Hand-over after the visit to a farm-machinery maker. He welds levers and frames by hand and can't find enough welders. He wants a two-station robotic arc welding cell: the robot welds at one station while a worker loads the other. Others have asked for the same, so plan on 12 cells a year.

**Work**
- The first job is a tacked weldment of 70 kg. It is held by its sleeve: bore 172 mm, 325 mm long, outside 196 mm, with a 26 mm hole 188 mm off the bore's axis.
- The work must turn to bring its seams to the torch; half a turn may take 7 s.
- Later jobs are longer: leave 2.8 m clear between the supports of each station.

**Robot**
- 20 kg at the tool flange, torch included.
- From one station's work to the other's in 8 s.
- The wire's end returns within 0.3 mm.
- MIG/MAG to 400 A, with 1.2 mm wire from his 250 kg drums (520 mm across, 840 mm high).
- He may later want the 32 mm hose package inside the arm.
- He wants the arm from us too, with drawings and spares.

**Site**
- A bay of 11 by 6 m with its back to a wall, loaded from one long side only. 200 mm of concrete, 400 V three-phase.
- Spatter and grinding grit, two shifts a day.
- The door is 2.5 m square, and nothing longer than 4 m gets round the corner behind it. The crane firm wants less than 5.5 t in all.

**Safety**
- ISO 10218 and ISO 13855. Loading mustn't mean opening a gate each time.

**Price and shop**
- We should sell it for 190,000 euros.
- We are a steel fabrication and machining shop. We can't mill more than 2.5 m in one set-up, and at 12 a year nobody pays for moulds.

---

**One arm for two long stations**

Two stations with 2.8 m clear, side by side along the loading side, make at least 5.6 m of work. A fixed arm of 1.8 m reach covers 3.6 m. Two fixed arms would cover it, but the second doubles the dearest assembly and stands idle during loading. At 190,000 euros, one arm travels on a floor track.

The links are 150 mm forward to J2, 790 to J3, then 250 across and 835 along to J5: 150 + 790 + √(250² + 835²) = 1,812 mm. The track's stroke is 8 m.

**A nine-metre track from short pieces**

The mill sets the module: four lengths of 2,240 mm, each welded and then milled in one set-up, then bolted and dowelled on site. The rails come as 3,120 + 3,120 + 2,720 mm and the rack as five lengths of 1,753 mm, so they bridge the modules' joints.

A plated base under the whole cell would be simpler to align, but 9 × 5 m of 20 mm plate weighs 7.1 t. Box-section sleepers on anchor plates carry the track, four columns and the screen instead.

Sheets shield rails and rack from grit. A pump on the deck greases the four guide blocks and a felt pinion in the rack, which suits two shifts.

**What rides along**

A drum on the floor would need a wire conduit that follows 8 m of travel. On the carriage the conduit is 2.5 m. Drum, welder and arm bring the carriage to about 950 kg, and 2 m/s² then takes 950 × 2 = 1.9 kN. The drive gives 3 kN: 3,000 N × 0.03 m / 16 = 5.6 N m of the motor's 8.

Supplies come through a steel drag chain behind the track. Its upper run rides on three rollers and hangs free for no more than 2.1 m.

**Turning the work**

Held at one end only, a 120 kg beam with 70 kg of work puts 190 × 9.81 × 1.4 = 2.6 kN m of bending on the drive. So each station has a driven headstock, a 180 × 160 × 6 mm beam and a self-aligning tail bearing. Beam, strips, ends and cranks weigh about 190 kg, 0.37 m off the axis: 190 × 9.81 × 0.37 = 690 N m, against 1,790 rated. The outrigger carries the work across the axis, where its weight works against the beam's.

A 171 mm spigot centres the sleeve, and a diamond pin in the 26 mm hole sets the angle. An M36 nut at 200 N m clamps with 200 / (0.2 × 0.036) = 28 kN.

**Torque along the arm**

- **J1** lifts nothing; its 780 N m only accelerate.
- **J2:** the links beyond it are an estimated 90 kg, 0.84 m out. Fully stretched with 20 kg, it needs 90 × 9.81 × 0.84 + 20 × 9.81 × 1.76 = 1,090 N m. The 8 N m motor of the other big axes would give 1,070 continuously, 2% too little. So J2 has one of 9.5 N m: 1,070 × 9.5 / 8 = 1,270 N m, of which the reducer bears 1,220. It is 15 mm longer and ends 5 mm short of the turret's cover. The controller limits its peak to the 2,690 N m that J2's lugs are made for.
- **J3:** payload, forearm and wrist (the last two an estimated 20 kg, 0.68 m out) need 20 × 9.81 × 1.09 + 20 × 9.81 × 0.68 = 350 N m with the load's centre 0.12 m past the flange, against 400.
- **Wrist:** a load may ask 44 N m of J4 and J5 and 22 of J6. So the centre of 20 kg may lie 44 / (20 × 9.81) = 0.22 m from J5, which on J6's axis is 0.12 m past the flange, and at most 0.11 m off that axis.
- **J6:** the torch is bent back so that the wire ends 25 mm from the axis. The 3 mrad of play in the last gears then moves it by 0.07 mm.

J2 decides the materials. Base and turret are iron. Upper arm, elbow housing and forearm are aluminium: an iron elbow housing would add about 27 kg at 0.84 m, or 220 N m.

Cycloidal reducers with their own main bearings carry J1 to J3. Twelve M10 screws hold the upper arm by friction: 12 × 50 kN × 0.15 × 0.06 m = 5.4 kN m, twice J2's peak.

**Room for a hose in the wrist**

Wrist motors at the elbow would need nested drive tubes, which fill the forearm. Two 0.4 kW motors lie in a case on the forearm's side instead, and drive the wrist from one cheek through hypoid gears. The bore is 60 mm at J4 and 50 mm at the flange. For now the package arches outside.

**Twelve a year**

The five big arm pieces are sand-cast and milled: patterns are affordable and cores give hollow walls, but cast faces need 2 to 3 mm of stock and draft. Covers are sintered from nylon powder, with no mould. Wrist parts are milled or turned. The platform is sawn box section and laser-cut plate in S235; precision faces are milled after welding.

Motors, reducers, bearings, hypoid pairs, rails, rack and welding equipment are bought.

**Leads, and 400 A away from the bearings**

The arm's harness rises through a 52 mm pipe in J1, loops at J2 and J3, and reaches the wrist motors through J4's bore. The welding current leaves the work by a bare flange, a 70 mm² bonding lead, the tail journal and a copper-graphite brush. A changeover switch connects only the welding station's brush, and the source's output isn't earthed, so no current finds a way through the rotators' bearings.

**An open front**

A light curtain replaces the gate. With 0.38 s to stop and 30 mm resolution it needs 1,600 × 0.38 + 8 × 16 = 736 mm for a hand through the field, and about 1,010 for one that reaches over its top at 2,050. The outstretched wire reaches 2,455 mm from the track's middle, and the curtain stands at 3,500, which leaves 1,045. Someone could stand behind it, so a laser scanner on each head column must find the floor empty before a restart.

J1 has a steel blade that folds against a pin and is renewed after a hit.

**Assembly and service**

Modules are levelled and joined, then rails and rack laid, then the guide blocks run on and the deck lowered onto them. Headstocks, tails and beams follow. The wrist is shimmed on the bench and joined to forearm and elbow, where the torch is fitted too; turret and base go on the pedestal, then upper arm and elbow, harness, covers and wire feeder. Grease plugs, encoder batteries and the pump's cartridge are reached from outside.

**Check against the brief**

- **First job:** its sleeve and hole fit; the rotator turns 180° either way. Met; the torch's way to each seam is to be tested.
- **Half turn in 7 s:** 180 / 36 = 5 s plus ramps; to be timed.
- **2.8 m clear:** met, 3.16 m. The bolt rows cover only the head end's 1.9 m; work held nearer the tail needs longer strips, which the model lacks.
- **20 kg:** not shown yet, with its centre up to 0.12 m past the flange. J2 at full stretch then needs 2 to 4% more than the 1,070 N m of the smaller motor. With links a tenth heavier that becomes 1,070 × (1.04 + 0.07) = 1,190 N m, against 1,220. That is too close for an estimate, so the links' true weight must be worked out before release. With the 3.5 kg torch alone it has a third to spare.
- **Change of station in 8 s:** 4.53 m / 0.8 m/s = 5.7 s, about 7 s with ramps and drawing the arm back; to be timed.
- **0.3 mm:** to be tested.
- **400 A, wire, drum:** wire and drum are met by the drum's place, and source (400 A) and torch (500 A) are rated for the current. For the 70 mm² leads it isn't shown: their heating at the job's duty cycle, partly bundled in the chain, has to be worked out, and then tested.
- **32 mm hose inside:** prepared, not met. The bores have room, but the feeder's bracket slopes across the way into J4's bore. A bracket that leaves this way free, and hollow mounts for the torch, are still to be worked out; the model has neither.
- **Our own arm:** met, but for bought drives, gears and bearings. Drawings and spares are still to be prepared.
- **Bay:** platform and moving carriage take 9.6 by 5.0 m of the 11 by 6. Whether fence and control cabinet fit into the rest is open until their places are drawn. The arm can reach further, so the controller must hold it inside the fence.
- **Door and 4 m:** met; the longest piece is 3.37 m, and the tallest 2.1 m high.
- **5.5 t:** 4.2 to 4.6 t by estimate; fence and control cabinet, which aren't in the model, count too. To be weighed.
- **2.5 m of milling:** met by the modules, 2.24 m. The fixture beams' ends lie 3.2 m apart and are faced one at a time; the self-aligning tail bearing takes up their error.
- **Grit, two shifts:** life to be tested.
- **Floor and supply:** the cell runs on 400 V; the hold of its M20 anchors in 200 mm of concrete is to be tested.
- **Loading without a gate:** met by the curtains.
- **ISO 13855:** to be tested; at 0.38 s the distance is enough by only 35 mm for a hand over the curtain, so the stopping time must be measured.
- **ISO 10218:** to be tested. J2's lugs hold the drive's limited peak and a hit at teaching speed, not a runaway at full speed, and J3 has no block. The controller limits both, so those limits are checked after every mastering.
- **Price:** not costed; parts and hours must be added up before an offer. One arm, no moulds and a welded platform serve it.

design.py (build123d, millimetres) builds the pieces and their assembly, and ends with product, the parts list, where each made piece names the folder of its shop programs. Its other words: bodies: what moves as one, the first standing still; joins: how the copies of a body hold; joints: a tree, each at 0 in the pose drawn; stops: copies that meet at the end of a range; couples: gears, screws, belts and cables; cables: drawn only; order: each copy with the way it comes from, and how far; show: about six seconds of the product at work; stands: false if it is held, hung or bolted down; mounted: what a wall, door or bench holds; yearly: how many are made in a year; spec: the ratings, loads, sizes and flows of such a product; drives: what moves each axis; tools: tool points with their payload. Part 1 of 7:

FILE: design.py
"""Two-station arc welding cell: a six-axis hollow-wrist arm on a floor track, and two rotators."""

import math
from dataclasses import dataclass, replace
from functools import cache

from build123d import *


X, Y, Z = Vector(1, 0, 0), Vector(0, 1, 0), Vector(0, 0, 1)

# ---------------------------------------------------------------- axes and pose
FOOT_Z = 900  # floor to the arm's foot
SHOULDER_X, SHOULDER_Z = 150, 525
UPPER_ARM = 790
ELBOW_RISE = 250
FOREARM = 835
WRIST_LENGTH = 100
J1, J2, J3, J4, J5, J6 = -4, 40, 6, -62, 19, 54  # from the upright arm with level forearm

# Each link's frame: x forward, y to the arm's left, z up.
BASE = Pos(0, 0, FOOT_Z) * Rot(0, 0, -90)
TURRET = BASE * Rot(0, 0, J1)
UPPER = TURRET * Pos(SHOULDER_X, 0, SHOULDER_Z) * Rot(0, J2, 0)
ELBOW = UPPER * Pos(0, 0, UPPER_ARM) * Rot(0, J3, 0)
FORE = ELBOW * Pos(0, 0, ELBOW_RISE) * Rot(J4, 0, 0)
WRIST = FORE * Pos(FOREARM, 0, 0) * Rot(0, J5, 0)
FLANGE = WRIST * Pos(WRIST_LENGTH, 0, 0) * Rot(J6, 0, 0)
HERE = Location()

# ---------------------------------------------------------------- shop standards
PITCH = {3: 0.5, 4: 0.7, 5: 0.8, 6: 1, 8: 1.25, 10: 1.5, 12: 1.75, 16: 2, 20: 2.5, 36: 4}
TAP_DRILL = {3: 2.5, 4: 3.3, 5: 4.2, 6: 5, 8: 6.8, 10: 8.5, 12: 10.2, 16: 14, 20: 17.5}
CLEARANCE = {3: 3.4, 4: 4.5, 5: 5.5, 6: 6.6, 8: 9, 10: 11, 12: 13.5, 16: 17.5, 20: 22}
COUNTERBORE = {3: 6, 4: 8, 5: 10, 6: 11, 8: 14, 10: 18, 12: 20, 16: 26, 20: 33}
CAP_HEAD = {3: (5.5, 2.5), 4: (7, 3), 5: (8.5, 4), 6: (10, 5), 8: (13, 6), 10: (16, 8), 12: (18, 10), 16: (24, 14)}  # ISO 4762: head, key
BUTTON_HEAD = {4: (7.6, 2.2, 2.5)}  # ISO 7380: head, height, key
HEX_HEAD = {6: (10, 4), 12: (18, 7.5), 16: (24, 10), 20: (30, 12.5)}  # ISO 4017: across flats, height
WASHER = {8: (8.4, 16, 1.6), 10: (10.5, 20, 2), 12: (13, 24, 2.5)}  # ISO 7089
BALL_BEARINGS = {"6800": (10, 19, 5), "6202": (15, 35, 11)}
DRILL_POINT = math.tan(math.radians(20))  # of a 140 degree drill, per mm of radius
LEAD_IN = 0.5
SLIP = 0.04  # off the diameter of a pilot
DOWEL_FLOAT = 0.3  # each way along a dowel's slot
BEARING_FIT = 0.01  # interference of a bearing's ring
SHIM = 0.5  # a shim pack at its middle thickness; the fitter makes it up of foils from 0.02 to 0.3
DRAFT = math.tan(math.radians(1.2))


# ---------------------------------------------------------------- places
def facing(at, way, spin=0):
    """A place at a point, with its z along way."""
    return Plane(at, x_dir=Y if abs(way.X) > 0.9 else X, z_dir=way).location * Rot(0, 0, spin)


def flipped(place, z=0):
    """The far face of what stands on a place: the same x, with y and z turned round."""
    return place * Pos(0, 0, z) * Rot(180, 0, 0)


def side(y):
    """Sketch plane for (x, z); it looks toward -y."""
    return Plane.XZ.offset(-y)


def end(x):
    """Sketch plane for (y, z); it looks toward +x."""
    return Plane.YZ.offset(x)


def level(z):
    return Plane.XY.offset(z)


def polar(radius, angle):
    return radius * math.cos(math.radians(angle)), radius * math.sin(math.radians(angle))


def circle(pcd, count, start=0):
    return [polar(pcd / 2, start + 360 * k / count) for k in range(count)]


def grid(along, across):
    return [(i * along / 2, j * across / 2) for i, j in ((1, 1), (-1, 1), (-1, -1), (1, -1))]


# ---------------------------------------------------------------- outlines
def rounded(corners, radius=0):
    """A closed wire through corners (u, v) or (u, v, radius), each rounded."""
    points, edges, turns = [Vector(*c[:2]) for c in corners], [], []
    for k, (corner, here) in enumerate(zip(corners, points)):
        r = corner[2] if len(corner) > 2 else radius
        back, on = (points[k - 1] - here).normalized(), (points[(k + 1) % len(points)] - here).normalized()
        half = math.radians(back.get_angle(on)) / 2
        if r:
            run = r / math.tan(half)
            turns.append((here + back * run, here + (back + on).normalized() * (r / math.sin(half) - r), here + on * run))
        else:
            turns.append((here,))
    for turn, following in zip(turns, turns[1:] + turns[:1]):
        if len(turn) == 3:
            edges.append(Edge.make_three_point_arc(*turn))
        if (following[0] - turn[-1]).length > 1e-6:
            edges.append(Edge.make_line(turn[-1], following[0]))
    return Wire(edges)


def inset(corners, by):
    """Anticlockwise corners moved inward; their radii follow."""
    points, out = [Vector(*c[:2]) for c in corners], []
    for k, (corner, here) in enumerate(zip(corners, points)):
        a, b = Z.cross((here - points[k - 1]).normalized()), Z.cross((points[(k + 1) % len(points)] - here).normalized())
        moved = here + (a + b) * (by / (1 + a.dot(b)))
        out.append((moved.X, moved.Y, *(r and max(r - math.copysign(1, a.cross(b).Z) * by, 3) for r in corner[2:])))
    return out


def oblong(u0, u1, v0, v1, r=0):
    return [(u0, v0, r), (u1, v0, r), (u1, v1, r), (u0, v1, r)]


def centred(long, wide, r):
    return oblong(-long / 2, long / 2, -wide / 2, wide / 2, r)


def octagon(across, r=0):
    return [(*polar(across / 2 / math.cos(math.pi / 8), 22.5 + 45 * k), r) for k in range(8)]


def parted(u0, u1, half, cut, r):
    """A cast section from u0 to u1, with cut corners. Its sides lean in from the parting at v = 0."""
    lean = DRAFT * (half - cut)
    quarter = lambda u, way: [(u - way * lean, half - cut, r), (u - way * (lean + cut), half, r)] if cut else [(u - way * lean, half, r)]
    top = [*quarter(u1, 1), *quarter(u0, -1)[::-1]]
    return [(u1, 0, 0), *top, (u0, 0, 0), *((u, -v, k) for u, v, k in top[::-1])]


def swapped(corners):
    return [(v, u, *r) for u, v, *r in corners[::-1]]


def folded(line, t, r):
    """The section of a sheet that is bent square at each corner of its middle line; r is the inner radius."""
    points = [Vector(*p) for p in line]
    legs = [(b - a).normalized() for a, b in zip(points, points[1:])]
    corners = [(here, Z.cross(a + b) * (t / 2 / (1 + a.dot(b))), round(a.cross(b).Z)) for here, a, b in zip(points, legs[:1] + legs, legs + legs[-1:])]
    return [(*tuple(here + off * way)[:2], abs(turn) * (r + t * (turn != way))) for way in (1, -1) for here, off, turn in corners[::way]]


def eased(rows, count, span=None):
    """Rows at even steps on curves that pass through the given ones and never overshoot them."""
    rates = [[(v - u) / (b[0] - a[0]) for u, v in zip(a, b)] for a, b in zip(rows, rows[1:])]
    slopes = [rates[0], *([2 * p * q / (p + q) if p * q > 0 else 0 for p, q in zip(a, b)] for a, b in zip(rates, rates[1:])), rates[-1]]
    (s0, s1), out = span or (rows[0][0], rows[-1][0]), []
    for i in range(count):
        s = s0 + (s1 - s0) * i / (count - 1)
        k = min(sum(row[0] <= s for row in rows), len(rows) - 1) - 1
        h = rows[k + 1][0] - rows[k][0]
        t = (s - rows[k][0]) / h
        out.append([
            (1 + 2 * t) * (1 - t) ** 2 * a + t * (1 - t) ** 2 * h * p + t * t * (3 - 2 * t) * b + t * t * (t - 1) * h * q
            for a, b, p, q in zip(rows[k], rows[k + 1], slopes[k], slopes[k + 1])
        ])
    return out


def broken(profile, by=LEAD_IN):
    """A turned profile (r, z), anticlockwise, with a chamfer on each square outer corner."""
    points, out = [Vector(*p) for p in profile], []
    for k, here in enumerate(points):
        back, on = points[k - 1] - here, points[(k + 1) % len(points)] - here
        square = here.X > 0 and abs(back.get_angle(on) - 90) < 1 and on.cross(back).Z > 0 and min(back.length, on.length) > 1.9 * by
        out += [here + back.normalized() * by, here + on.normalized() * by] if square else [here]
    return [(p.X, p.Y) for p in out]


def stepped(bore, z, *steps):
    """A turned profile from z upward: steps are (diameter, z of its top), round a plain bore."""
    outside = []
    for d, top in steps:
        outside += [(d / 2, z), (d / 2, top)]
        z = top
    return [(bore / 2, outside[0][1]), *outside, (bore / 2, z)]


def spun(profile):
    return Solid.revolve(Face(Wire.make_polygon([(r, 0, z) for r, z in profile])), 360, Axis.Z)


# ---------------------------------------------------------------- features
class Outline(BaseSketchObject):
    def __init__(self, corners, radius=0, mode=Mode.ADD):
        super().__init__(Face(rounded(corners, radius)), mode=mode)


class Turned(BasePartObject):
    """A profile (r, z) revolved about the z of a place."""

    def __init__(self, profile, place=HERE, mode=Mode.ADD):
        super().__init__(spun(profile).moved(place), mode=mode)


class Lofted(BasePartObject):
    """A solid through sections (plane, corners), straight from one to the next or smooth."""

    def __init__(self, sections, smooth=False, mode=Mode.ADD):
        super().__init__(Solid.make_loft([plane * rounded(corners) for plane, corners in sections], ruled=not smooth), mode=mode)


class Prism(BasePartObject):
    """An outline on a plane, carried along the plane's normal."""

    def __init__(self, plane, corners, length, mode=Mode.ADD):
        super().__init__(Solid.extrude(plane * Face(rounded(corners)), plane.z_dir * length), mode=mode)


def drawn(corners, y):
    """Sections of a pattern that is drawn along y from its parting at y = 0."""
    return [(side(0), corners), (side(y), inset(corners, DRAFT * abs(y)))]


@dataclass(frozen=True)
class Holes:
    """Like holes at spots on a place, going down its z. Steps are (diameter, depth from the mouth)."""

    place: Location
    spots: list
    steps: tuple
    kind: str = "drill"  # or tap, ream, face (flat-bottomed), seat (the same with a lead-in)
    screw: int = 0
    sink: float = 0

    def mouths(self):
        return [self.place * Pos(x, y) for x, y in self.spots]

    def heads(self):
        return [mouth * Pos(0, 0, -self.sink) for mouth in self.mouths()]

    def cutter(self):
        walls, top = [], 0
        for d, depth in self.steps:
            walls += [(d / 2, -top), (d / 2, -depth)]
            top = depth
        if self.kind == "seat":
            walls[:1] = [(walls[0][0] + LEAD_IN, 0), (walls[0][0], -LEAD_IN)]
        return spun([(0, 0), *walls, (0, -top - DRILL_POINT * d / 2 * (self.kind not in ("face", "seat")))])


def tapped(place, spots, screw, depth):
    return Holes(place, spots, ((screw, depth), (TAP_DRILL[screw], depth + 2 * PITCH[screw])), "tap", screw)


def cleared(place, spots, screw, length, sink=0):
    """Clearance holes through length, counterbored by sink."""
    return Holes(place, spots, ((COUNTERBORE[screw], sink),) * bool(sink) + ((CLEARANCE[screw], length + 0.5),), "drill", screw, sink)


def reamed(place, spots, d, depth):
    return Holes(place, spots, ((d, depth), (d - 0.2, depth + 0.6)), "ream")


def seat(place, *steps, spots=((0, 0),)):
    return Holes(place, spots, steps, "seat")


def faced(place, d, stock):
    """A round face on a place, under so much cast stock."""
    return Holes(place * Pos(0, 0, stock), [(0, 0)], ((d, stock),), "face")


def window(thick, d, *spots):
    """A round opening that the laser cuts."""
    return Holes(Pos(0, 0, thick), list(spots) or [(0, 0)], ((d, thick),))


def through(thick, spots, screw):
    return tapped(Pos(0, 0, thick), spots, screw, thick + 2 * PITCH[screw])


@dataclass(frozen=True)
class DowelSlot:
    """For a dowel that sets only an angle. It goes down the z of a place, fits the dowel across, and leaves it free along x."""

    place: Location
    d: float
    depth: float
    kind = "slot"

    @property
    def wide(self):
        return self.d + SLIP

    def mouths(self):
        return [self.place]

    def cutter(self):
        rows = ((0, self.wide + 2 * LEAD_IN), (-LEAD_IN, self.wide), (-self.depth, self.wide))
        return Solid.make_loft([level(z) * rounded(centred(wide + 2 * DOWEL_FLOAT, wide, wide / 2)) for z, wide in rows], ruled=True)


def dowelled(place, spots, d, depth):
    """In a piece that goes over two dowels: a reamed hole for the first, and for the second a slot that points at it."""
    (x0, y0), (x1, y1) = spots
    return reamed(place, spots[:1], d, depth), DowelSlot(place * Pos(x1, y1) * Rot(0, 0, math.degrees(math.atan2(y1 - y0, x1 - x0))), d, depth)


class Drilled(BasePartObject):
    def __init__(self, *patterns):
        super().__init__(Part([holes.cutter().moved(mouth) for holes in patterns for mouth in holes.mouths()]), mode=Mode.SUBTRACT)


def drill(*patterns):
    for holes in patterns:
        Drilled(holes)


def plate(corners, thick, *holes):
    with BuildPart() as cut:
        with BuildSketch():
            Outline(corners)
        extrude(amount=thick)
        drill(*holes)
    return cut.part


@dataclass(frozen=True)
class Gear:
    """Involute spur teeth, 20 degrees; the first tooth lies on +x."""

    module: float
    teeth: int
    backlash: float = 0.06

    @property
    def pitch(self):
        return self.module * self.teeth

    @property
    def outside(self):
        return self.pitch + 2 * self.module

    @property
    def root(self):
        return self.pitch - 2.5 * self.module

    def half_tooth(self, r):
        """Half the tooth's angle at a radius, in degrees."""
        angle, involute = math.radians(20), lambda a: math.tan(a) - a
        base = self.pitch / 2 * math.cos(angle)
        return math.degrees((math.pi * self.module / 2 - self.backlash) / self.pitch + involute(angle) - involute(math.acos(min(base / r, 1))))

    def gap(self):
        """The first tooth space, as a face."""
        low = max(self.root / 2, self.pitch / 2 * math.cos(math.radians(20)))
        radii, step = (low, (2 * low + self.outside / 2) / 3, self.outside / 2 + 0.05), 360 / self.teeth
        left, right = ([polar(r, middle + way * self.half_tooth(r)) for r in radii] for middle, way in ((0, 1), (step, -1)))
        foot = [polar(self.root / 2, a) for a in (self.half_tooth(low), step - self.half_tooth(low))] * (low > self.root / 2)
        floor, mouth = [left[0], *foot, right[0]], [left[2], polar(self.outside / 2 + self.module / 2, step / 2), right[2]]
        lines = [edge for run in (floor, mouth) for edge in Wire.make_polygon(run, close=False).edges()]
        return Face(Wire([Edge.make_three_point_arc(*left), Edge.make_three_point_arc(*right), *lines]))


class Teeth(BasePartObject):
    def __init__(self, gear, z0, z1):
        space = Solid.extrude(gear.gap().moved(Pos(0, 0, z0)), Z * (z1 - z0))
        super().__init__(Part([space.moved(Rot(0, 0, 360 * k / gear.teeth)) for k in range(gear.teeth)]), mode=Mode.SUBTRACT)


def meshing(gear, toward):
    """The turn that lays a tooth space of a gear toward an angle."""
    return Rot(0, 0, toward + 180 / gear.teeth)


# ================================================================ standard parts
@cache
def make_cap_screw(d, length):
    """ISO 4762."""
    head, key = CAP_HEAD[d]
    with BuildPart() as screw:
        Turned([(0, -length), (d / 2 - 0.4, -length), (d / 2, 0.4 - length), (d / 2, 0), (head / 2, 0), (head / 2, 0.9 * d), (head / 2 - 0.1 * d, d), (0, d)])
        with BuildSketch(level(d)):
            RegularPolygon(key / 2, 6, major_radius=False)
        extrude(amount=-0.55 * d, mode=Mode.SUBTRACT)
    return screw.part


@cache
def make_button_screw(d, length):
    """ISO 7380."""
    head, height, key = BUTTON_HEAD[d]
    rim, crown = (head / 2, 0.15 * height), (0.4 * d, height)
    with BuildPart() as screw:
        with BuildSketch(Plane.XZ):
            with BuildLine():
                Polyline(crown, (0, height), (0, -length), (d / 2 - 0.4, -length), (d / 2, 0.4 - length), (d / 2, 0), (head / 2, 0), rim)
                RadiusArc(rim, crown, -d)
            make_face()
        revolve(axis=Axis.Z)
        with BuildSketch(level(height)):
            RegularPolygon(key / 2, 6, major_radius=False)
        extrude(amount=-0.6 * height, mode=Mode.SUBTRACT)
    return screw.part


@cache
def make_hex_bolt(d, length):
    """ISO 4017."""
    across, height = HEX_HEAD[d]
    with BuildPart() as bolt:
        with BuildSketch():
            RegularPolygon(across / 2, 6, major_radius=False)
        extrude(amount=height)
        Turned([(0, -length), (d / 2 - 0.6, -length), (d / 2, 0.6 - length), (d / 2, 0), (0, 0)])
    return bolt.part


@cache
def make_set_screw(d, length):
    """ISO 4026."""
    with BuildPart() as screw:
        Turned([(0, -length), (d / 2 - 0.45, -length), (d / 2, 0.45 - length), (d / 2, 0), (0, 0)])
        with BuildSketch():
            RegularPolygon(d / 4, 6, major_radius=False)
        extrude(amount=-0.4 * d, mode=Mode.SUBTRACT)
    return screw.part


@cache
def make_dowel(d, length):
    """ISO 2338."""
    with BuildPart() as dowel:
        Turned(broken(stepped(0, 0, (d, length)), 0.3))
    return dowel.part


@cache
def make_spring_pin(d, length):
    """ISO 8752, as fitted."""
    with BuildPart() as pin:
        Turned(broken(stepped(0.6 * d, 0, (d, length)), 0.3))
        Prism(level(0), oblong(0, d, -0.2, 0.2), length, mode=Mode.SUBTRACT)
    return pin.part


HARNESS_D, CLIP_WIDE, CLIP_THICK, CLIP_EYE = 26, 15, 2, 24
CLIP_HIGH = HARNESS_D / 2 + CLIP_THICK
CLIP_SCREW = cleared(Pos(0, 0, CLIP_THICK), [(CLIP_EYE, 0)], 6, CLIP_THICK)


@cache
def make_harness_clip():
    """Cushioned P-clip, DIN 3016: the harness runs along y."""
    with BuildPart() as clip:
        Prism(level(0), oblong(0, CLIP_EYE + 8, -CLIP_WIDE / 2, CLIP_WIDE / 2), CLIP_THICK)
        Turned(stepped(HARNESS_D, -CLIP_WIDE / 2, (2 * CLIP_HIGH - 0.4, CLIP_WIDE / 2)), facing((0, 0, CLIP_HIGH), Y))
        drill(CLIP_SCREW)
    return clip.part


LUG_THICK, LUG_MOUTH = 1.5, (24, 0, 3.5)
EARTH_SCREW = cleared(Pos(0, 0, LUG_THICK), [(0, 0)], 6, LUG_THICK)
PALM_THICK, PALM_MOUTH = 4, (48, 0, 9)
BONDING_SCREW = cleared(Pos(0, 0, PALM_THICK), [(0, 0)], 10, PALM_THICK)


@cache
def make_earth_lug():
    """Ring terminal on its serrated washer."""
    with BuildPart() as lug:
        Prism(level(0), [(-6, -6, 5), (8, -6, 3), (14, -2, 0), (14, 2, 0), (8, 6, 3), (-6, 6, 5)], LUG_THICK)
        Turned(stepped(0, 0, (6, 13)), facing(LUG_MOUTH, -X))
        drill(EARTH_SCREW)
    return lug.part


@cache
def make_bonding_lug():
    """Tubular cable lug for 70 mm2."""
    with BuildPart() as lug:
        Prism(level(0), [(-12, -12, 10), (14, -12, 4), (24, -5, 0), (24, 5, 0), (14, 12, 4), (-12, 12, 10)], PALM_THICK)
        Turned(stepped(0, 0, (17, 28)), facing(PALM_MOUTH, -X))
        drill(BONDING_SCREW)
    return lug.part


@cache
def make_washer(bore, outside, thick):
    with BuildPart() as washer:
        Turned(stepped(bore, 0, (outside, thick)))
    return washer.part


O_CORD, O_GROOVE_DEEP, O_GROOVE_WIDE = 2, 1.5, 2.7  # squeezed by 25%, the groove filled to 78%
PILOT_CORD, PILOT_GROOVE_DEEP, PILOT_GROOVE_WIDE = 1.5, 1.15, 2  # round a motor's pilot: 23% and 77%


@cache
def make_o_ring(bore, cord=O_CORD):
    with BuildPart() as ring:
        Torus((bore + cord) / 2, cord / 2)
    return ring.part


def o_groove(bore, z, way):
    """The face groove of an O-ring, sunk from z toward way."""
    middle = (bore + O_CORD) / 2
    return stepped(2 * middle - O_GROOVE_WIDE, min(z, z + way * O_GROOVE_DEEP), (2 * middle + O_GROOVE_WIDE, max(z, z + way * O_GROOVE_DEEP)))


def o_place(face, way):
    """Where an O-ring lies in that groove."""
    return face * Pos(0, 0, way * (O_GROOVE_DEEP - O_CORD / 2))


@cache
def make_lip_seal(shaft, outside, wide):
    """Rotary shaft seal, DIN 3760."""
    r, case = shaft / 2, outside / 2
    with BuildPart() as seal:
        Turned([
            (r + 1, 0), (case - 0.3, 0), (case, 0.3), (case, wide - 0.3), (case - 0.3, wide), (case - 1, wide), (case - 1, 1), (r + 1.8, 1),
            (r + 1.2, wide - 0.5), (r + 0.4, wide - 0.5), (r, wide - 1.2)
        ])
    return seal.part


@cache
def make_inner_ring(bore, outside, wide):
    with BuildPart() as ring:
        Turned(broken(stepped(bore, 0, (bore + 0.32 * (outside - bore), wide)), 0.3))
    return ring.part


@cache
def make_outer_ring(bore, outside, wide):
    """With its balls and shields."""
    inner, land = (bore + 0.32 * (outside - bore)) / 2 + 0.03, (bore + 0.68 * (outside - bore)) / 2
    with BuildPart() as ring:
        Turned(broken([(inner, 0.3), (land, 0.3), (land, 0), (outside / 2, 0), (outside / 2, wide), (land, wide), (land, wide - 0.3), (inner, wide - 0.3)], 0.3))
    return ring.part


def roller_track(bore, outside, wide, play):
    """The vee between the rings of a crossed roller bearing, upward."""
    r = (bore + outside) / 4 - 1 + play
    return [(r, 0), (r, wide / 2 - 2.5), (r + 2.5, wide / 2), (r, wide / 2 + 2.5), (r, wide)]


@cache
def make_roller_inner(bore, outside, wide, holes=None):
    with BuildPart() as ring:
        Turned(broken([(bore / 2, 0), *roller_track(bore, outside, wide, 0), (bore / 2, wide)]))
        if holes:
            drill(cleared(Pos(0, 0, wide), circle(*holes), 5, wide))
    return ring.part


@cache
def make_roller_outer(bore, outside, wide, holes=None):
    with BuildPart() as ring:
        Turned(broken([(outside / 2, 0), (outside / 2, wide), *roller_track(bore, outside, wide, 0.04)[::-1]]))
        if holes:
            drill(cleared(Pos(0, 0, wide), circle(*holes), 5, wide))
    return ring.part


# ================================================================ servo motors
@dataclass(frozen=True)
class Servo:
    """Flange face on z = 0, shaft along +z. stator, brake and encoder: how far back each ends."""

    square: float
    spigot: float
    pcd: float
    screw: int
    shaft: float
    stickout: float
    key: float  # width
    key_end: float
    flange: float
    stator: float
    brake: float
    encoder: float

    @property
    def collar(self):
        return self.shaft + 4

    def spots(self):
        return circle(self.pcd, 4, 45)

    def holes(self, place=HERE):
        return cleared(flipped(place, -self.flange), self.spots(), self.screw, self.flange)

    def o_step(self):
        """The first step of its seat, which takes the O-ring."""
        return self.spigot + 2 * PILOT_GROOVE_WIDE, PILOT_GROOVE_DEEP

    def keyway(self):
        """How far a hub's keyway reaches from the axis, DIN 6885."""
        return self.shaft / 2 + self.key / 2 - 0.2


LARGE = Servo(130, 110, 145, 8, 22, 45, 6, 43, 14, 150, 190, 230)  # 2.5 kW, 8 N m
SHOULDER = replace(LARGE, stator=165, brake=205, encoder=245)  # J2's: 3 kW, 9.5 N m, on the same flange and shaft
MEDIUM = Servo(90, 80, 100, 6, 14, 30, 5, 28, 10, 118, 150, 185)  # 1 kW, 4 N m
SMALL = Servo(60, 50, 70, 5, 14, 20, 5, 16, 8, 68, 92, 113)  # 0.4 kW, 1.3 N m
SPIGOT_HIGH, PLUG_HIGH = 3, 18
TAIL_SHAFT, SHAFT_PLAY = 8, 0.02  # a motor's shaft is so much under its size: what it drives slides on, with no force through the motor's bearings
SMALL_PLUG = (30, -13, 14 - SMALL.stator)  # the middle of a small motor's power socket


@cache
def make_stator(m):
    with BuildPart() as stator:
        with BuildSketch():
            Rectangle(m.square, m.square)
            Circle(m.pcd / 2 + 1.2 * m.screw, mode=Mode.INTERSECT)
        extrude(amount=-m.flange)
        Prism(level(-m.flange), octagon(m.square - 2, 4), m.flange - m.stator)
        Turned(broken(stepped(0, -1, (m.spigot - SLIP, SPIGOT_HIGH))))
        Turned(stepped(0, -m.stator, (TAIL_SHAFT + 0.06, 8 - m.stator), (m.square / 2 + 1, -m.flange - 6), (m.collar + 0.06, SPIGOT_HIGH)), mode=Mode.SUBTRACT)
        if m is not SMALL:
            with Locations((m.square / 2 - 1, 0, 24 - m.stator)):  # keyed power socket
                Box(PLUG_HIGH, 32, 32, align=(Align.MIN, Align.CENTER, Align.CENTER))
        else:
            with Locations(SMALL_PLUG):
                Box(12, 12, 20)
        drill(m.holes())
    return stator.part


@cache
def make_rotor(m):
    with BuildPart() as rotor:
        Turned(stepped(
            0, -m.brake - 8, (TAIL_SHAFT, 8.05 - m.stator), (m.square / 2, -m.flange - 6.05), (m.collar, SPIGOT_HIGH + 1),
            (m.shaft - SHAFT_PLAY, m.stickout)
        ))
        with Locations((m.shaft / 2 - m.key / 2 - 0.4, 0, m.key_end)):  # key, DIN 6885
            Box(m.key * 0.9, m.key - 0.04, m.key_end - 6, align=(Align.MIN, Align.CENTER, Align.MAX))
        if m in SHAFT_ENDS:
            drill(SHAFT_ENDS[m])
    return rotor.part


SHAFT_ENDS = {m: tapped(Pos(0, 0, m.stickout), [(0, 0)], screw, depth) for m, screw, depth in ((LARGE, 6, 16), (SMALL, 3, 12))}


@cache
def make_brake(m):
    """Spring-applied, released by 90 V."""
    with BuildPart() as brake:
        Prism(level(-m.stator), octagon(m.square - 4, 6), m.stator - m.brake)
        Turned(stepped(0, -m.brake, (TAIL_SHAFT + 0.4, -m.stator)), mode=Mode.SUBTRACT)
        Turned(stepped(0.5 * m.square, 4 - m.brake, (0.75 * m.square, -m.stator - 10)), mode=Mode.SUBTRACT)  # coil room
    return brake.part


@cache
def make_encoder(m):
    """Absolute encoder under its cap."""
    r = 0.4 * m.square
    with BuildPart() as encoder:
        Turned([
            (0, -m.encoder), (r - 4, -m.encoder), (r, 4 - m.encoder), (r, -m.brake), (TAIL_SHAFT / 2 + 0.2, -m.brake), (TAIL_SHAFT / 2 + 0.2, -m.brake - 9),
            (0, -m.brake - 9)
        ])
        with Locations((r - 4, 0, -(m.brake + m.encoder) / 2)):  # keyed signal socket
            Box(0.1 * m.square + 3, 16, 14, align=(Align.MIN, Align.CENTER, Align.CENTER))
    return encoder.part


# ================================================================ cycloidal reducers
@dataclass(frozen=True)
class Reducer:
    """The case's flange lies on z = 0 and its spigot below; the carrier's face is the output. The motor's face lies gap below."""

    flange: float
    thick: float
    spigot: float
    deep: float
    bolts: tuple  # circle, count, size
    carrier: float
    out_bolts: tuple
    sleeve: float
    motor: Servo
    gap: float
    ratio: float

    @property
    def out(self):
        return self.thick + 6

    def case_holes(self, place=HERE):
        pcd, count, size = self.bolts
        return cleared(place * Pos(0, 0, self.thick), circle(pcd, count, 180 / count), size, self.thick, size + 1)

    def housing_holes(self, place, depth):
        pcd, count, size = self.bolts
        return tapped(place, circle(pcd, count, 180 / count), size, depth)

    def out_spots(self):
        return circle(*self.out_bolts[:2])

    def out_holes(self):
        return tapped(Pos(0, 0, self.out), self.out_spots(), self.out_bolts[2], 2 * self.out_bolts[2] + 2)

    def dowel(self):
        """Diameter and length of the dowel that clocks a link on the carrier."""
        return self.out_bolts[2] - 2, 2 * self.out_bolts[2]

    def dowel_hole(self, face):
        """Between two of the screws, in the carrier's face."""
        (pcd, count, _), (d, length) = self.out_bolts, self.dowel()
        return reamed(face, [polar(pcd / 2, 180 / count)], d, length / 2 + 1)

    def dowel_slot(self, place):
        """In the link's face. It points at the axis, so the pilot alone centres the link."""
        (pcd, count, _), (d, length) = self.out_bolts, self.dowel()
        return DowelSlot(flipped(place * Rot(0, 0, 180 / count) * Pos(pcd / 2, 0), self.out), d, length / 2 + 1)

    def grease_ways(self):
        """Along the three cranks, and into a recess in the output face."""
        face = Pos(0, 0, self.out)
        return Holes(face, circle(self.sleeve + 22, 3), ((GREASE_WAY, self.out + self.deep),)), Holes(face, [(0, 0)], ((self.sleeve + 32, 3),), "face")

    @property
    def out_o_ring(self):
        """Round that recess, inside the output's screws."""
        return self.sleeve + 40


J2_REDUCER = Reducer(214, 23, 176, 40, (196, 16, 8), 160, (120, 12, 10), 35, LARGE, 72, 161)
J3_REDUCER = Reducer(170, 22, 136, 34, (156, 12, 6), 122, (88, 10, 8), 25, MEDIUM, 60, 126)
ROTATOR_REDUCER = Reducer(262, 28, 208, 46, (236, 12, 12), 188, (136, 8, 16), 35, LARGE, 82, 281)
ARM_PILOT = 3  # how far a carrier enters the link that it turns
GREASE_WAY = 8
ROTATOR_MOTOR_HOLES = tapped(flipped(HERE, -ROTATOR_REDUCER.gap), LARGE.spots(), LARGE.screw, 20)


def main_bearing(r, z0, z1):
    """The collar on a carrier that runs in the case's two angular-contact bearings, upward."""
    return [(r, z0), (r + 4, z0 + 4), (r + 4, z1 - 4), (r, z1)]


@cache
def make_reducer_case(g):
    r = g.carrier / 2 + 0.04
    with BuildPart() as case:
        Turned(broken([
            (r, -g.deep), (g.spigot / 2 - SLIP / 2, -g.deep), (g.spigot / 2 - SLIP / 2, 0), (g.flange / 2, 0), (g.flange / 2, g.thick), (r, g.thick),
            *main_bearing(r, 6 - g.deep, g.thick - 6)[::-1]
        ]))
        if g is ROTATOR_REDUCER:  # closed behind by its motor adapter
            Turned([
                (g.sleeve / 2 + 0.05, SPIGOT_HIGH + 1 - g.gap), (g.motor.spigot / 2, SPIGOT_HIGH + 1 - g.gap), (g.motor.spigot / 2, -g.gap),
                (g.spigot / 2 - 16, -g.gap), (g.spigot / 2 - 2, -g.deep), (r, -g.deep), (r, -g.deep - 2), (g.sleeve / 2 + 0.05, -g.deep - 2)
            ])
            drill(ROTATOR_MOTOR_HOLES)
        else:
            Turned(o_groove(g.spigot + 2, 0, 1), mode=Mode.SUBTRACT)
        drill(g.case_holes())
    return case.part


@cache
def make_reducer_carrier(g):
    """With its cranks and lobed discs."""
    r, bore = g.carrier / 2, g.sleeve / 2 + 0.04
    with BuildPart() as carrier:
        Turned(broken([
            (bore, -g.deep), (r, -g.deep), *main_bearing(r, 6 - g.deep, g.thick - 6), (r, g.out), (0, g.out), (0, 10), (bore + 4, 10), (bore + 4, 0), (bore, 0)
        ]))
        drill(g.out_holes())
        if g is not ROTATOR_REDUCER:  # that one comes closed and filled
            Turned(o_groove(g.out_o_ring, g.out, -1), mode=Mode.SUBTRACT)
            drill(g.dowel_hole(Pos(0, 0, g.out)), *g.grease_ways())
    return carrier.part


@cache
def make_reducer_input(g):
    """The input gear, bored and keywayed for the motor."""
    start = SPIGOT_HIGH + 3 - g.gap
    with BuildPart() as gear:
        Turned(broken(stepped(0, start, (g.sleeve, 0.05), (g.sleeve + 7.9, 9.95))))
        with BuildSketch(level(start)):
            Circle(g.motor.shaft / 2)
            Rectangle(g.motor.keyway(), g.motor.key, align=(Align.MIN, Align.CENTER))
        extrude(amount=g.motor.stickout - SPIGOT_HIGH - 1, mode=Mode.SUBTRACT)
    return gear.part


# ================================================================ base and J1
FOOT, FOOT_THICK, FOOT_BOLTS = 343, 24, 290
BASE_TOP, BASE_WALL, BASE_ROOF = 245, 12, 222
BASE_ROWS = [(FOOT_THICK - 4, 168, 126), (120, 163, 138), (BASE_TOP - 6, 151, 150)]  # z, half width, corner radius
BOX_BACK, BOX_WIDE, BOX_HIGH = -232, 190, 228  # the connector box
STOCK = 3  # on cast faces that are machined

J1_HUB, J1_CASE, J1_BOTTOM, J1_TOP, J1_PILOT = 200, 260, BASE_TOP - 3, 322, 180  # hollow cycloidal reducer
J1_RATIO = 36.75
J1_CASE_SPOTS, J1_HUB_SPOTS, J1_GEAR_SPOTS = circle(236, 10, 18), circle(150, 10), circle(94, 6)
J1_SLEEVE, PIPE, PIPE_BORE, PIPE_COLLAR, PIPE_TOP, PIPE_PRESS = 76, 60, 52, 80, 400, 0.04
CENTRE_GEAR, J1_PINION = Gear(2, 80, 0.1), Gear(2, 24, 0.1)
J1_GEAR_Z, J1_GEAR_WIDE = 347, 18
J1_CASE_HOLES = cleared(flipped(HERE, BASE_TOP + 2), J1_CASE_SPOTS, 10, J1_TOP - BASE_TOP - 2, 40)
J1_HUB_THREADS = tapped(flipped(HERE, J1_BOTTOM), J1_HUB_SPOTS, 12, 24)
J1_SLEEVE_THREADS = tapped(Pos(0, 0, J1_GEAR_Z), J1_GEAR_SPOTS, 5, 11)
J1_O_RING, J1_HUB_O_RING = 196, 68  # both lie inside their bolt circles; the hub's bears on the pipe's collar
# J1's grease goes in at the base's side, between two hub screws, rises through the reducer and leaves by the gear room's roof
J1_INLET_R, J1_INLET_Y, J1_INLET_Z, J1_INLET_PLUG, J1_INLET_O_RING = 80, 153, 231.5, (10, 10), 12
J1_INLET = Holes(facing((0, J1_INLET_Y, J1_INLET_Z), Y), [(0, 0)], ((10, 16), (TAP_DRILL[10], J1_INLET_Y - J1_INLET_R + 4)), "tap", 10, 2)
J1_INLET_RISER = Holes(Pos(0, 0, J1_BOTTOM), [(0, J1_INLET_R)], ((GREASE_WAY, J1_BOTTOM - J1_INLET_Z),))

BOX_FACE = facing((BOX_BACK, 0, 125), -X)
BOX_SPOTS = grid(168, 168)
BASE_FOOT_HOLES = cleared(Pos(0, 0, FOOT_THICK + 1), grid(FOOT_BOLTS, FOOT_BOLTS), 16, FOOT_THICK + 1, 3)
BASE_HUB_HOLES = cleared(flipped(HERE, BASE_ROOF - 1), J1_HUB_SPOTS, 12, J1_BOTTOM - BASE_ROOF + 1, 2)
BASE_EARTH = (50, 109)  # under the connector plate
BOX_THREADS = tapped(BOX_FACE, [*BOX_SPOTS, BASE_EARTH], 6, 12)
# A mastering fixture stands in these two holes and takes the tool flange by its pilot and dowel: that gives all six axes their zeros
MASTERING_HOLES = reamed(Pos(0, 0, FOOT_THICK), [(160, way * 112) for way in (1, -1)], 10, 16)

# J1's stop, to ISO 10218-1: a pin under the turret meets a blade on the connector box, 1 degree past either end of the range
# At full speed, reach and load the arm brings 1090 J, and its drive 350 J more. The blade folds at its root with 2400 N m and takes that in 28 mm,
# at 60 kN; the pin would ride over it at 2400 J. The pin stays elastic (500 MPa), and the blade is renewed after a hit.
J1_STOP_AT, J1_STOP_RADIUS, J1_STOP_ANGLE, J1_STOP_PIN, J1_STOP_DEEP = 171, 175, -13, (30, 62), 40
J1_STOP_THICK, J1_STOP_FOOT, J1_STOP_HIGH, J1_STOP_Z, J1_STOP_ROOT = 36, (88, 20), 92, BOX_HIGH - 2, 8.5
J1_STOP_SEAT = Rot(0, 0, J1_STOP_ANGLE + 180) * Pos(J1_STOP_RADIUS, 0, J1_STOP_Z) * Rot(0, 0, 90)  # x along the pin's way
J1_STOP_FLAT = centred(J1_STOP_FOOT[0] + 8, J1_STOP_THICK + 4, 6.5)
J1_STOP_HALF = polar(J1_STOP_RADIUS, 180 - J1_STOP_AT)[1] - J1_STOP_PIN[0] / 2
J1_STOP_FLANK = [(J1_STOP_FOOT[0] / 2, 0, 0), (J1_STOP_FOOT[0] / 2, J1_STOP_FOOT[1], 1), (J1_STOP_HALF, J1_STOP_FOOT[1], J1_STOP_ROOT), (J1_STOP_HALF, J1_STOP_HIGH, 2)]
J1_STOP_OUTLINE = J1_STOP_FLANK + [(-u, v, r) for u, v, r in J1_STOP_FLANK[::-1]]
J1_STOP_SCREWS = cleared(facing((0, J1_STOP_FOOT[1], J1_STOP_THICK / 2), Y), [(-33, 0), (33, 0)], 12, J1_STOP_FOOT[1])
J1_STOP_PIN_PROFILE = broken(stepped(0, 0, (J1_STOP_PIN[0] + 0.04, J1_STOP_PIN[1])), 1)
J1_STOP_THREADS = tapped(J1_STOP_SEAT, J1_STOP_SCREWS.spots, 12, 18)
BASE_HOLES = [
    seat(Pos(0, 0, BASE_TOP), (J1_HUB, BASE_TOP - J1_BOTTOM), (PIPE_COLLAR, 7), (PIPE, 26)),
    BASE_FOOT_HOLES,
    BASE_HUB_HOLES,
    BOX_THREADS,
]


def base_rows(wall):
    return [(level(z), oblong(wall - half, half - wall, wall - half, half - wall, r - wall)) for z, half, r in BASE_ROWS]


@cache
def base_body():
    """As cast, drawn upward from its sole."""
    foot, box = oblong(-FOOT / 2, FOOT / 2, -FOOT / 2, FOOT / 2, 22), oblong(BOX_BACK - 7, -100, -BOX_WIDE / 2 - 4, BOX_WIDE / 2 + 4, 6)
    crown = base_rows(0)[-1][1]
    with BuildPart() as body:
        Lofted([(level(-STOCK), foot), (level(FOOT_THICK - 2), inset(foot, 0.6)), (level(FOOT_THICK), inset(foot, 2.5))])
        Lofted(base_rows(0), smooth=True)
        Lofted([(level(BASE_ROWS[-1][0]), crown), (level(BASE_TOP + STOCK), inset(crown, 5))])
        Lofted([(level(-STOCK), box), (level(BOX_HIGH), inset(box, DRAFT * BOX_HIGH))])
    return body.part


@cache
def base_room():
    rows = base_rows(BASE_WALL)
    with BuildPart() as room:
        Lofted([(level(-STOCK), inset(rows[0][1], -1)), rows[1], (level(BASE_ROOF - 1), inset(rows[2][1], -2))])
        Prism(end(BOX_BACK - 10), oblong(-74, 74, 50, 200, 14), 130)
        Prism(end(BOX_BACK + 20), oblong(-74, 74, 14, 80, 10), 100)  # keeps the box's floor as thin as its walls
        Prism(end(BOX_BACK), oblong(-BOX_WIDE / 2 - 5, BOX_WIDE / 2 + 5, -STOCK, BOX_HIGH + 2), -10)  # the core forms the connector face
        Turned(stepped(0, BASE_ROOF - 2, (PIPE - 2 * STOCK, BASE_TOP + STOCK)))
    return room.part


@cache
def make_base():
    with BuildPart() as base:
        add(base_body())
        add(base_room(), mode=Mode.SUBTRACT)
        split(bisect_by=level(0))
        split(bisect_by=level(BASE_TOP), keep=Keep.BOTTOM)
        Prism(Plane(J1_STOP_SEAT), J1_STOP_FLAT, 4, mode=Mode.SUBTRACT)
        drill(*BASE_HOLES, J1_STOP_THREADS, MASTERING_HOLES, J1_INLET, J1_INLET_RISER)
    return base.part


@cache
def make_j1_stop():
    return plate(J1_STOP_OUTLINE, J1_STOP_THICK, J1_STOP_SCREWS)


@cache
def make_j1_stop_pin():
    with BuildPart() as pin:
        Turned(J1_STOP_PIN_PROFILE)
    return pin.part


PLATE_THICK, SOCKET_FLANGE, SOCKET_BACK, SOCKET_FLOOR = 6, 4, 40, 16


@dataclass(frozen=True)
class Shell:
    """A circular socket to MIL-DTL-5015, and its spot on the connector plate."""

    spot: tuple
    hole: float
    barrel: float
    flange: float
    pitch: float
    screw: int

    def screws(self):
        return cleared(Pos(0, 0, PLATE_THICK + SOCKET_FLANGE), grid(self.pitch, self.pitch), self.screw, SOCKET_FLANGE)

    def threads(self):
        return through(PLATE_THICK, [(self.spot[0] + u, self.spot[1] + v) for u, v in self.screws().spots], self.screw)


# Shell sizes 40 and 28: neither plug enters the other's socket
POWER_SHELL, ENCODER_SHELL = SHELLS = Shell((-38, 36), 61, 63.5, 70, 55.6, 4), Shell((38, 36), 43, 44.5, 51, 39.7, 3)
BATTERY_SPOT = (0, -36)
CONNECTOR_OUTLINE = centred(186, 186, 8)
CONNECTOR_WINDOWS = [*(window(PLATE_THICK, shell.hole, shell.spot) for shell in SHELLS), window(PLATE_THICK, 10, BATTERY_SPOT)]
CONNECTOR_HOLES = cleared(Pos(0, 0, PLATE_THICK), BOX_SPOTS, 6, PLATE_THICK)
BATTERY_HOLES = cleared(flipped(HERE), [(x, -BATTERY_SPOT[1]) for x in (-45, 45)], 4, PLATE_THICK)
BATTERY_THREADS = tapped(flipped(HERE), [(-45, 0), (45, 0)], 4, 12)
SOCKET_THREADS = [shell.threads() for shell in SHELLS]


@cache
def make_connector_plate():
    return plate(CONNECTOR_OUTLINE, PLATE_THICK, *CONNECTOR_WINDOWS, CONNECTOR_HOLES, BATTERY_HOLES, *SOCKET_THREADS)


@cache
def make_socket(shell):
    """Keyed circular socket with a square flange, and a cable clamp behind it."""
    mouth = shell.barrel / 2 - 3.5
    with BuildPart() as socket:
        Turned(broken(stepped(0, -SOCKET_BACK, (shell.hole - 14, -18), (shell.hole - 1, PLATE_THICK + 1), (shell.barrel, SOCKET_FLOOR + 14))))
        Prism(level(PLATE_THICK), centred(shell.flange, shell.flange, 5), SOCKET_FLANGE)
        with BuildSketch(level(SOCKET_FLOOR)):
            Circle(mouth)
            with Locations((mouth, 0)):
                Rectangle(4, 3, mode=Mode.SUBTRACT)
        extrude(amount=14, mode=Mode.SUBTRACT)
        drill(shell.screws())
    return socket.part


@cache
def make_battery_box():
    """Four cells that keep the encoders' counts; they are changed from outside, by its lid."""
    with BuildPart() as box:
        Prism(level(0), oblong(-60, 60, -32, 32, 6), 42)
        chamfer(box.edges().group_by(Axis.Z)[-1], 2)
        drill(BATTERY_THREADS)
    return box.part

@cache
def make_j1_hub():
    with BuildPart() as hub:
        r, bore = J1_HUB / 2 - SLIP / 2, J1_SLEEVE / 2 + 0.04
        Turned(broken([
            (PIPE / 2 + 1, J1_BOTTOM), (r, J1_BOTTOM), *main_bearing(r, BASE_TOP + 10, J1_TOP - 8), (r, J1_TOP - 2), (bore, J1_TOP - 2), (bore, 290),
            (bore + 4, 290), (bore + 4, 270), (PIPE / 2 + 1, 270)
        ]))
        Turned(o_groove(J1_HUB_O_RING, J1_BOTTOM, 1), mode=Mode.SUBTRACT)
        Turned(o_groove(J1_INLET_O_RING, J1_BOTTOM, 1), Pos(0, J1_INLET_R), mode=Mode.SUBTRACT)
        drill(J1_HUB_THREADS, Holes(flipped(HERE, J1_BOTTOM), [(0, -J1_INLET_R)], ((GREASE_WAY, J1_TOP - J1_BOTTOM),)))
    return hub.part


@cache
def make_j1_case():
    with BuildPart() as case:
        r, pilot = J1_HUB / 2 + 0.02, J1_PILOT / 2 - SLIP / 2
        Turned(broken([
            (r, BASE_TOP + 2), (J1_CASE / 2, BASE_TOP + 2), (J1_CASE / 2, J1_TOP), (pilot, J1_TOP), (pilot, J1_TOP + 4), (pilot - 6, J1_TOP + 4),
            (pilot - 6, J1_TOP - 1.9), (r, J1_TOP - 1.9), *main_bearing(r, BASE_TOP + 10, J1_TOP - 8)[::-1]
        ]))
        Turned(o_groove(J1_O_RING, J1_TOP, -1), mode=Mode.SUBTRACT)
        drill(J1_CASE_HOLES)
    return case.part


@cache
def make_j1_sleeve():
    """The reducer's hollow input."""
    with BuildPart() as sleeve:
        Turned(broken(stepped(PIPE + 3, 270.05, (J1_SLEEVE + 7.9, 289.95), (J1_SLEEVE, 331), (110, J1_GEAR_Z), (J1_SLEEVE - SLIP, J1_GEAR_Z + 6))))
        drill(J1_SLEEVE_THREADS)
    return sleeve.part


CABLE_PIPE = broken(stepped(PIPE_BORE, BASE_ROOF, (PIPE + PIPE_PRESS, J1_BOTTOM - 4), (PIPE_COLLAR - 0.2, J1_BOTTOM), (PIPE, PIPE_TOP)), 1)
CENTRE_GEAR_WEB, CENTRE_GEAR_RIM = 12, 132  # the screws' heads lie inside the rim
CENTRE_GEAR_BLANK = broken([
    *stepped(J1_SLEEVE, 0, (CENTRE_GEAR.outside, J1_GEAR_WIDE))[:3], (CENTRE_GEAR_RIM / 2, J1_GEAR_WIDE), (CENTRE_GEAR_RIM / 2, CENTRE_GEAR_WEB),
    (J1_SLEEVE / 2, CENTRE_GEAR_WEB)
])
CENTRE_GEAR_HOLES = cleared(Pos(0, 0, CENTRE_GEAR_WEB), J1_GEAR_SPOTS, 5, CENTRE_GEAR_WEB)
J1_PINION_WIDE, J1_PINION_LONG = 20, 41.5
J1_PINION_BLANK = broken(stepped(LARGE.shaft, 0, (J1_PINION.outside, J1_PINION_WIDE), (36, J1_PINION_LONG)))


@cache
def make_cable_pipe():
    """Keeps the harness off the turning gears; the J1 seal runs on its hardened and ground top."""
    with BuildPart() as pipe:
        Turned(CABLE_PIPE)
    return pipe.part


@cache
def make_centre_gear():
    with BuildPart() as gear:
        Turned(CENTRE_GEAR_BLANK)
        Teeth(CENTRE_GEAR, 0, J1_GEAR_WIDE)
        drill(CENTRE_GEAR_HOLES)
    return gear.part


@cache
def make_j1_pinion():
    with BuildPart() as pinion:
        Turned(J1_PINION_BLANK)
        Teeth(J1_PINION, 0, J1_PINION_WIDE)
        Prism(level(0), oblong(0, LARGE.keyway(), -LARGE.key / 2, LARGE.key / 2), LARGE.stickout, mode=Mode.SUBTRACT)
    return pinion.part


# ================================================================ turret and J2
DISC, DISC_RIM, DISC_TOP = 320, 352, 384
TURRET_FACE, TURRET_BACK = -97, 12  # y of the reducer's seat and of the cover's seam
BARREL = 110
TURRET_SIDE = [
    (176, J1_TOP - 6, 8), (SHOULDER_X + BARREL, 480, 70), (SHOULDER_X + BARREL, SHOULDER_Z + BARREL, BARREL - 1),
    (SHOULDER_X - BARREL, SHOULDER_Z + BARREL, BARREL - 1), (SHOULDER_X - BARREL, 470, 60), (56, J1_TOP - 6, 8)
]
J1_MOTOR_ANGLE, J1_MOTOR_Z = 108, 392
J1_CENTRES = (CENTRE_GEAR.pitch + J1_PINION.pitch) / 2
J1_MOTOR_AXIS = Rot(0, 0, J1_MOTOR_ANGLE) * Pos(J1_CENTRES, 0, 0)
J1_MOTOR = flipped(J1_MOTOR_AXIS * Rot(0, 0, 90), J1_MOTOR_Z)
J1_PAD = (-117, 46, 182)  # x0, x1, y1
J2_SEAT = facing((SHOULDER_X, TURRET_FACE, SHOULDER_Z), -Y)
J2_MOTOR = J2_SEAT * Pos(0, 0, -J2_REDUCER.gap) * Rot(0, 0, 90)
J2_SEAL, J1_SEAL = (35, 50, 8), (60, 75, 8)
COVER_WALL, COVER_BOTTOM = 3, 386
COVER_SIDE = [
    (J1_PAD[0] - COVER_WALL, COVER_BOTTOM, 6), (212, COVER_BOTTOM, 14), (258, 478, 30), (258, 632, 34), (96, 632, 16), (66, 668, 20),
    (J1_PAD[0] - COVER_WALL, 668, 36)
]
COVER_ROWS = [(TURRET_BACK + 1, 0), (192, 0), (202, 2), (224, 22), (228, 30)]  # y, how far the outline is drawn in
COVER_SCREW_Y = 30
SLANT = math.degrees(math.atan2(COVER_SIDE[2][0] - COVER_SIDE[1][0], COVER_SIDE[2][1] - COVER_SIDE[1][1]))
COVER_LUGS = [facing((COVER_SIDE[2][0], COVER_SCREW_Y, 535), X), Pos(COVER_SIDE[1][0], COVER_SCREW_Y, COVER_BOTTOM) * Rot(0, SLANT, 0) * facing((0, 0, 58), X)]
COVER_TAB = facing((COVER_SIDE[0][0], 150, 376), -X)
COVER_HOLES = [cleared(place, [(0, 0)], 5, COVER_WALL) for place in (*COVER_LUGS, COVER_TAB)]
LUG_WIDE, LUG_DEEP, LUG_END = 28, 17, 42
LUG_PLANES, LUG_FLAT = [Plane(place * Pos(0, 0, -COVER_WALL)) for place in COVER_LUGS], oblong(TURRET_BACK - COVER_SCREW_Y, 14, -16, 16)
J2_FLAT, TAB_FLAT = oblong(36, 264, 405, 640), [(-2, 380), (112, 380), (112, 352), (186, 352), (186, 402), (-2, 402)]
EYE = Pos(SHOULDER_X, -34, SHOULDER_Z + BARREL)
PLUG_LENGTH = 8  # of the M6 grease plugs


def grease_port(place, length):
    """A spot face and a tapped way for a grease plug.

    Each gear room has an inlet on one side of its gears and an outlet on the other. Grease goes in until it comes out; a fifth is drawn off again,
    and the axis is run warm before the outlet is shut, so that the room keeps its air and no pressure.
    """
    return Holes(place * Pos(0, 0, 3), [(0, 0)], ((14, 5), (6, 15), (TAP_DRILL[6], length + 3)), "tap", 6, 5)


J1_OUTLET = grease_port(Pos(-62, -52, DISC_TOP - 1), 17)
J2_INLET = grease_port(facing((SHOULDER_X - BARREL + 1.5, TURRET_FACE + J2_REDUCER.deep + 1, SHOULDER_Z), -X), 24)  # into the gap behind the reducer
TURRET_CLIP = facing((46, -60, 452), -X, -90)  # holds the harness where it leaves the pipe
J1_STOP_HOLE = seat(flipped(HERE, J1_TOP), (J1_STOP_PIN[0], J1_STOP_DEEP), spots=[polar(J1_STOP_RADIUS, -J1_STOP_ANGLE)])
J2_LUG_X, PIN_BOSS_X, PIN_LOCK = 196, 205, (6, 12)  # a set screw in the front of its boss keeps the stop pin from dropping
PIN_LOCK_DEEP = PIN_BOSS_X - J1_STOP_HOLE.spots[0][0] - J1_STOP_PIN[0] / 2
PIN_LOCK_HOLE = replace(
    tapped(facing((PIN_BOSS_X, -J1_STOP_HOLE.spots[0][1], J1_TOP + J1_STOP_DEEP / 2), X), [(0, 0)], PIN_LOCK[0], PIN_LOCK_DEEP + 3), sink=PIN_LOCK_DEEP - PIN_LOCK[1]
)
# J2's rear stop, bolted beside the reducer: its top meets the upper arm's lug 2 degrees past the range
J2_STOP_OUTLINE = [(26, 472, 2), (44, 430, 10), (50, 406, 4), (92, 406, 4), (92, 426, 2), (66, 451, 40), (50, 477, 2)]
J2_STOP_THICK, J2_STOP_SEAT = 15, side(TURRET_FACE).location
J2_STOP_SCREWS = cleared(Pos(0, 0, J2_STOP_THICK), [(56, 442), (72, 419)], 12, J2_STOP_THICK)
CLAMP_HOLES = Holes(flipped(HERE, J1_TOP), J1_CASE_SPOTS[-2:], ((TAP_DRILL[10], 80),))  # two go on through, under the cover, to hold the casting
TURRET_HOLES = [
    seat(flipped(HERE, J1_TOP), (J1_PILOT, 47), (J1_SEAL[1], 47 + J1_SEAL[2]), (PIPE + 4, 78)),
    tapped(flipped(HERE, J1_TOP), J1_CASE_SPOTS, 10, 18),
    CLAMP_HOLES,
    J1_STOP_HOLE,
    PIN_LOCK_HOLE,
    tapped(J2_STOP_SEAT, J2_STOP_SCREWS.spots, 12, 20),
    faced(flipped(J1_MOTOR), 170, 8),
    seat(flipped(J1_MOTOR), LARGE.o_step(), (LARGE.spigot, 4), (56, 60)),
    tapped(flipped(J1_MOTOR), LARGE.spots(), 8, 18),
    seat(J2_SEAT, (J2_REDUCER.spigot, J2_REDUCER.deep + 2), (J2_SEAL[1], J2_REDUCER.deep + 2 + J2_SEAL[2]), (42, J2_REDUCER.gap)),
    J2_REDUCER.housing_holes(J2_SEAT, 19),
    faced(flipped(J2_MOTOR), 172, 40),
    seat(flipped(J2_MOTOR), (LARGE.spigot, 4)),
    tapped(flipped(J2_MOTOR), LARGE.spots(), 8, 18),
    Holes(EYE * Pos(0, 0, 1), [(0, 0)], ((32, 3), (12, 24), (TAP_DRILL[12], 28)), "tap", 12, 3),
    J1_OUTLET,
    J2_INLET,
    faced(TURRET_CLIP * Pos(CLIP_EYE / 2, 0), 48, 7),
    tapped(TURRET_CLIP, CLIP_SCREW.spots, 6, 12),
    *(tapped(holes.place * Pos(0, 0, -COVER_WALL), holes.spots, 5, 11) for holes in COVER_HOLES),
]


def lug_outline(place, proud):
    """A cover lug seen along y, standing proud of its machined face."""
    corners = [
        (place * Pos(0, v, w - COVER_WALL)).position
        for v, w in ((-LUG_WIDE / 2, -LUG_DEEP), (-LUG_WIDE / 2, proud), (LUG_WIDE / 2, proud), (LUG_WIDE / 2, -LUG_DEEP))
    ]
    return [(c.X, c.Z, 2) for c in corners]
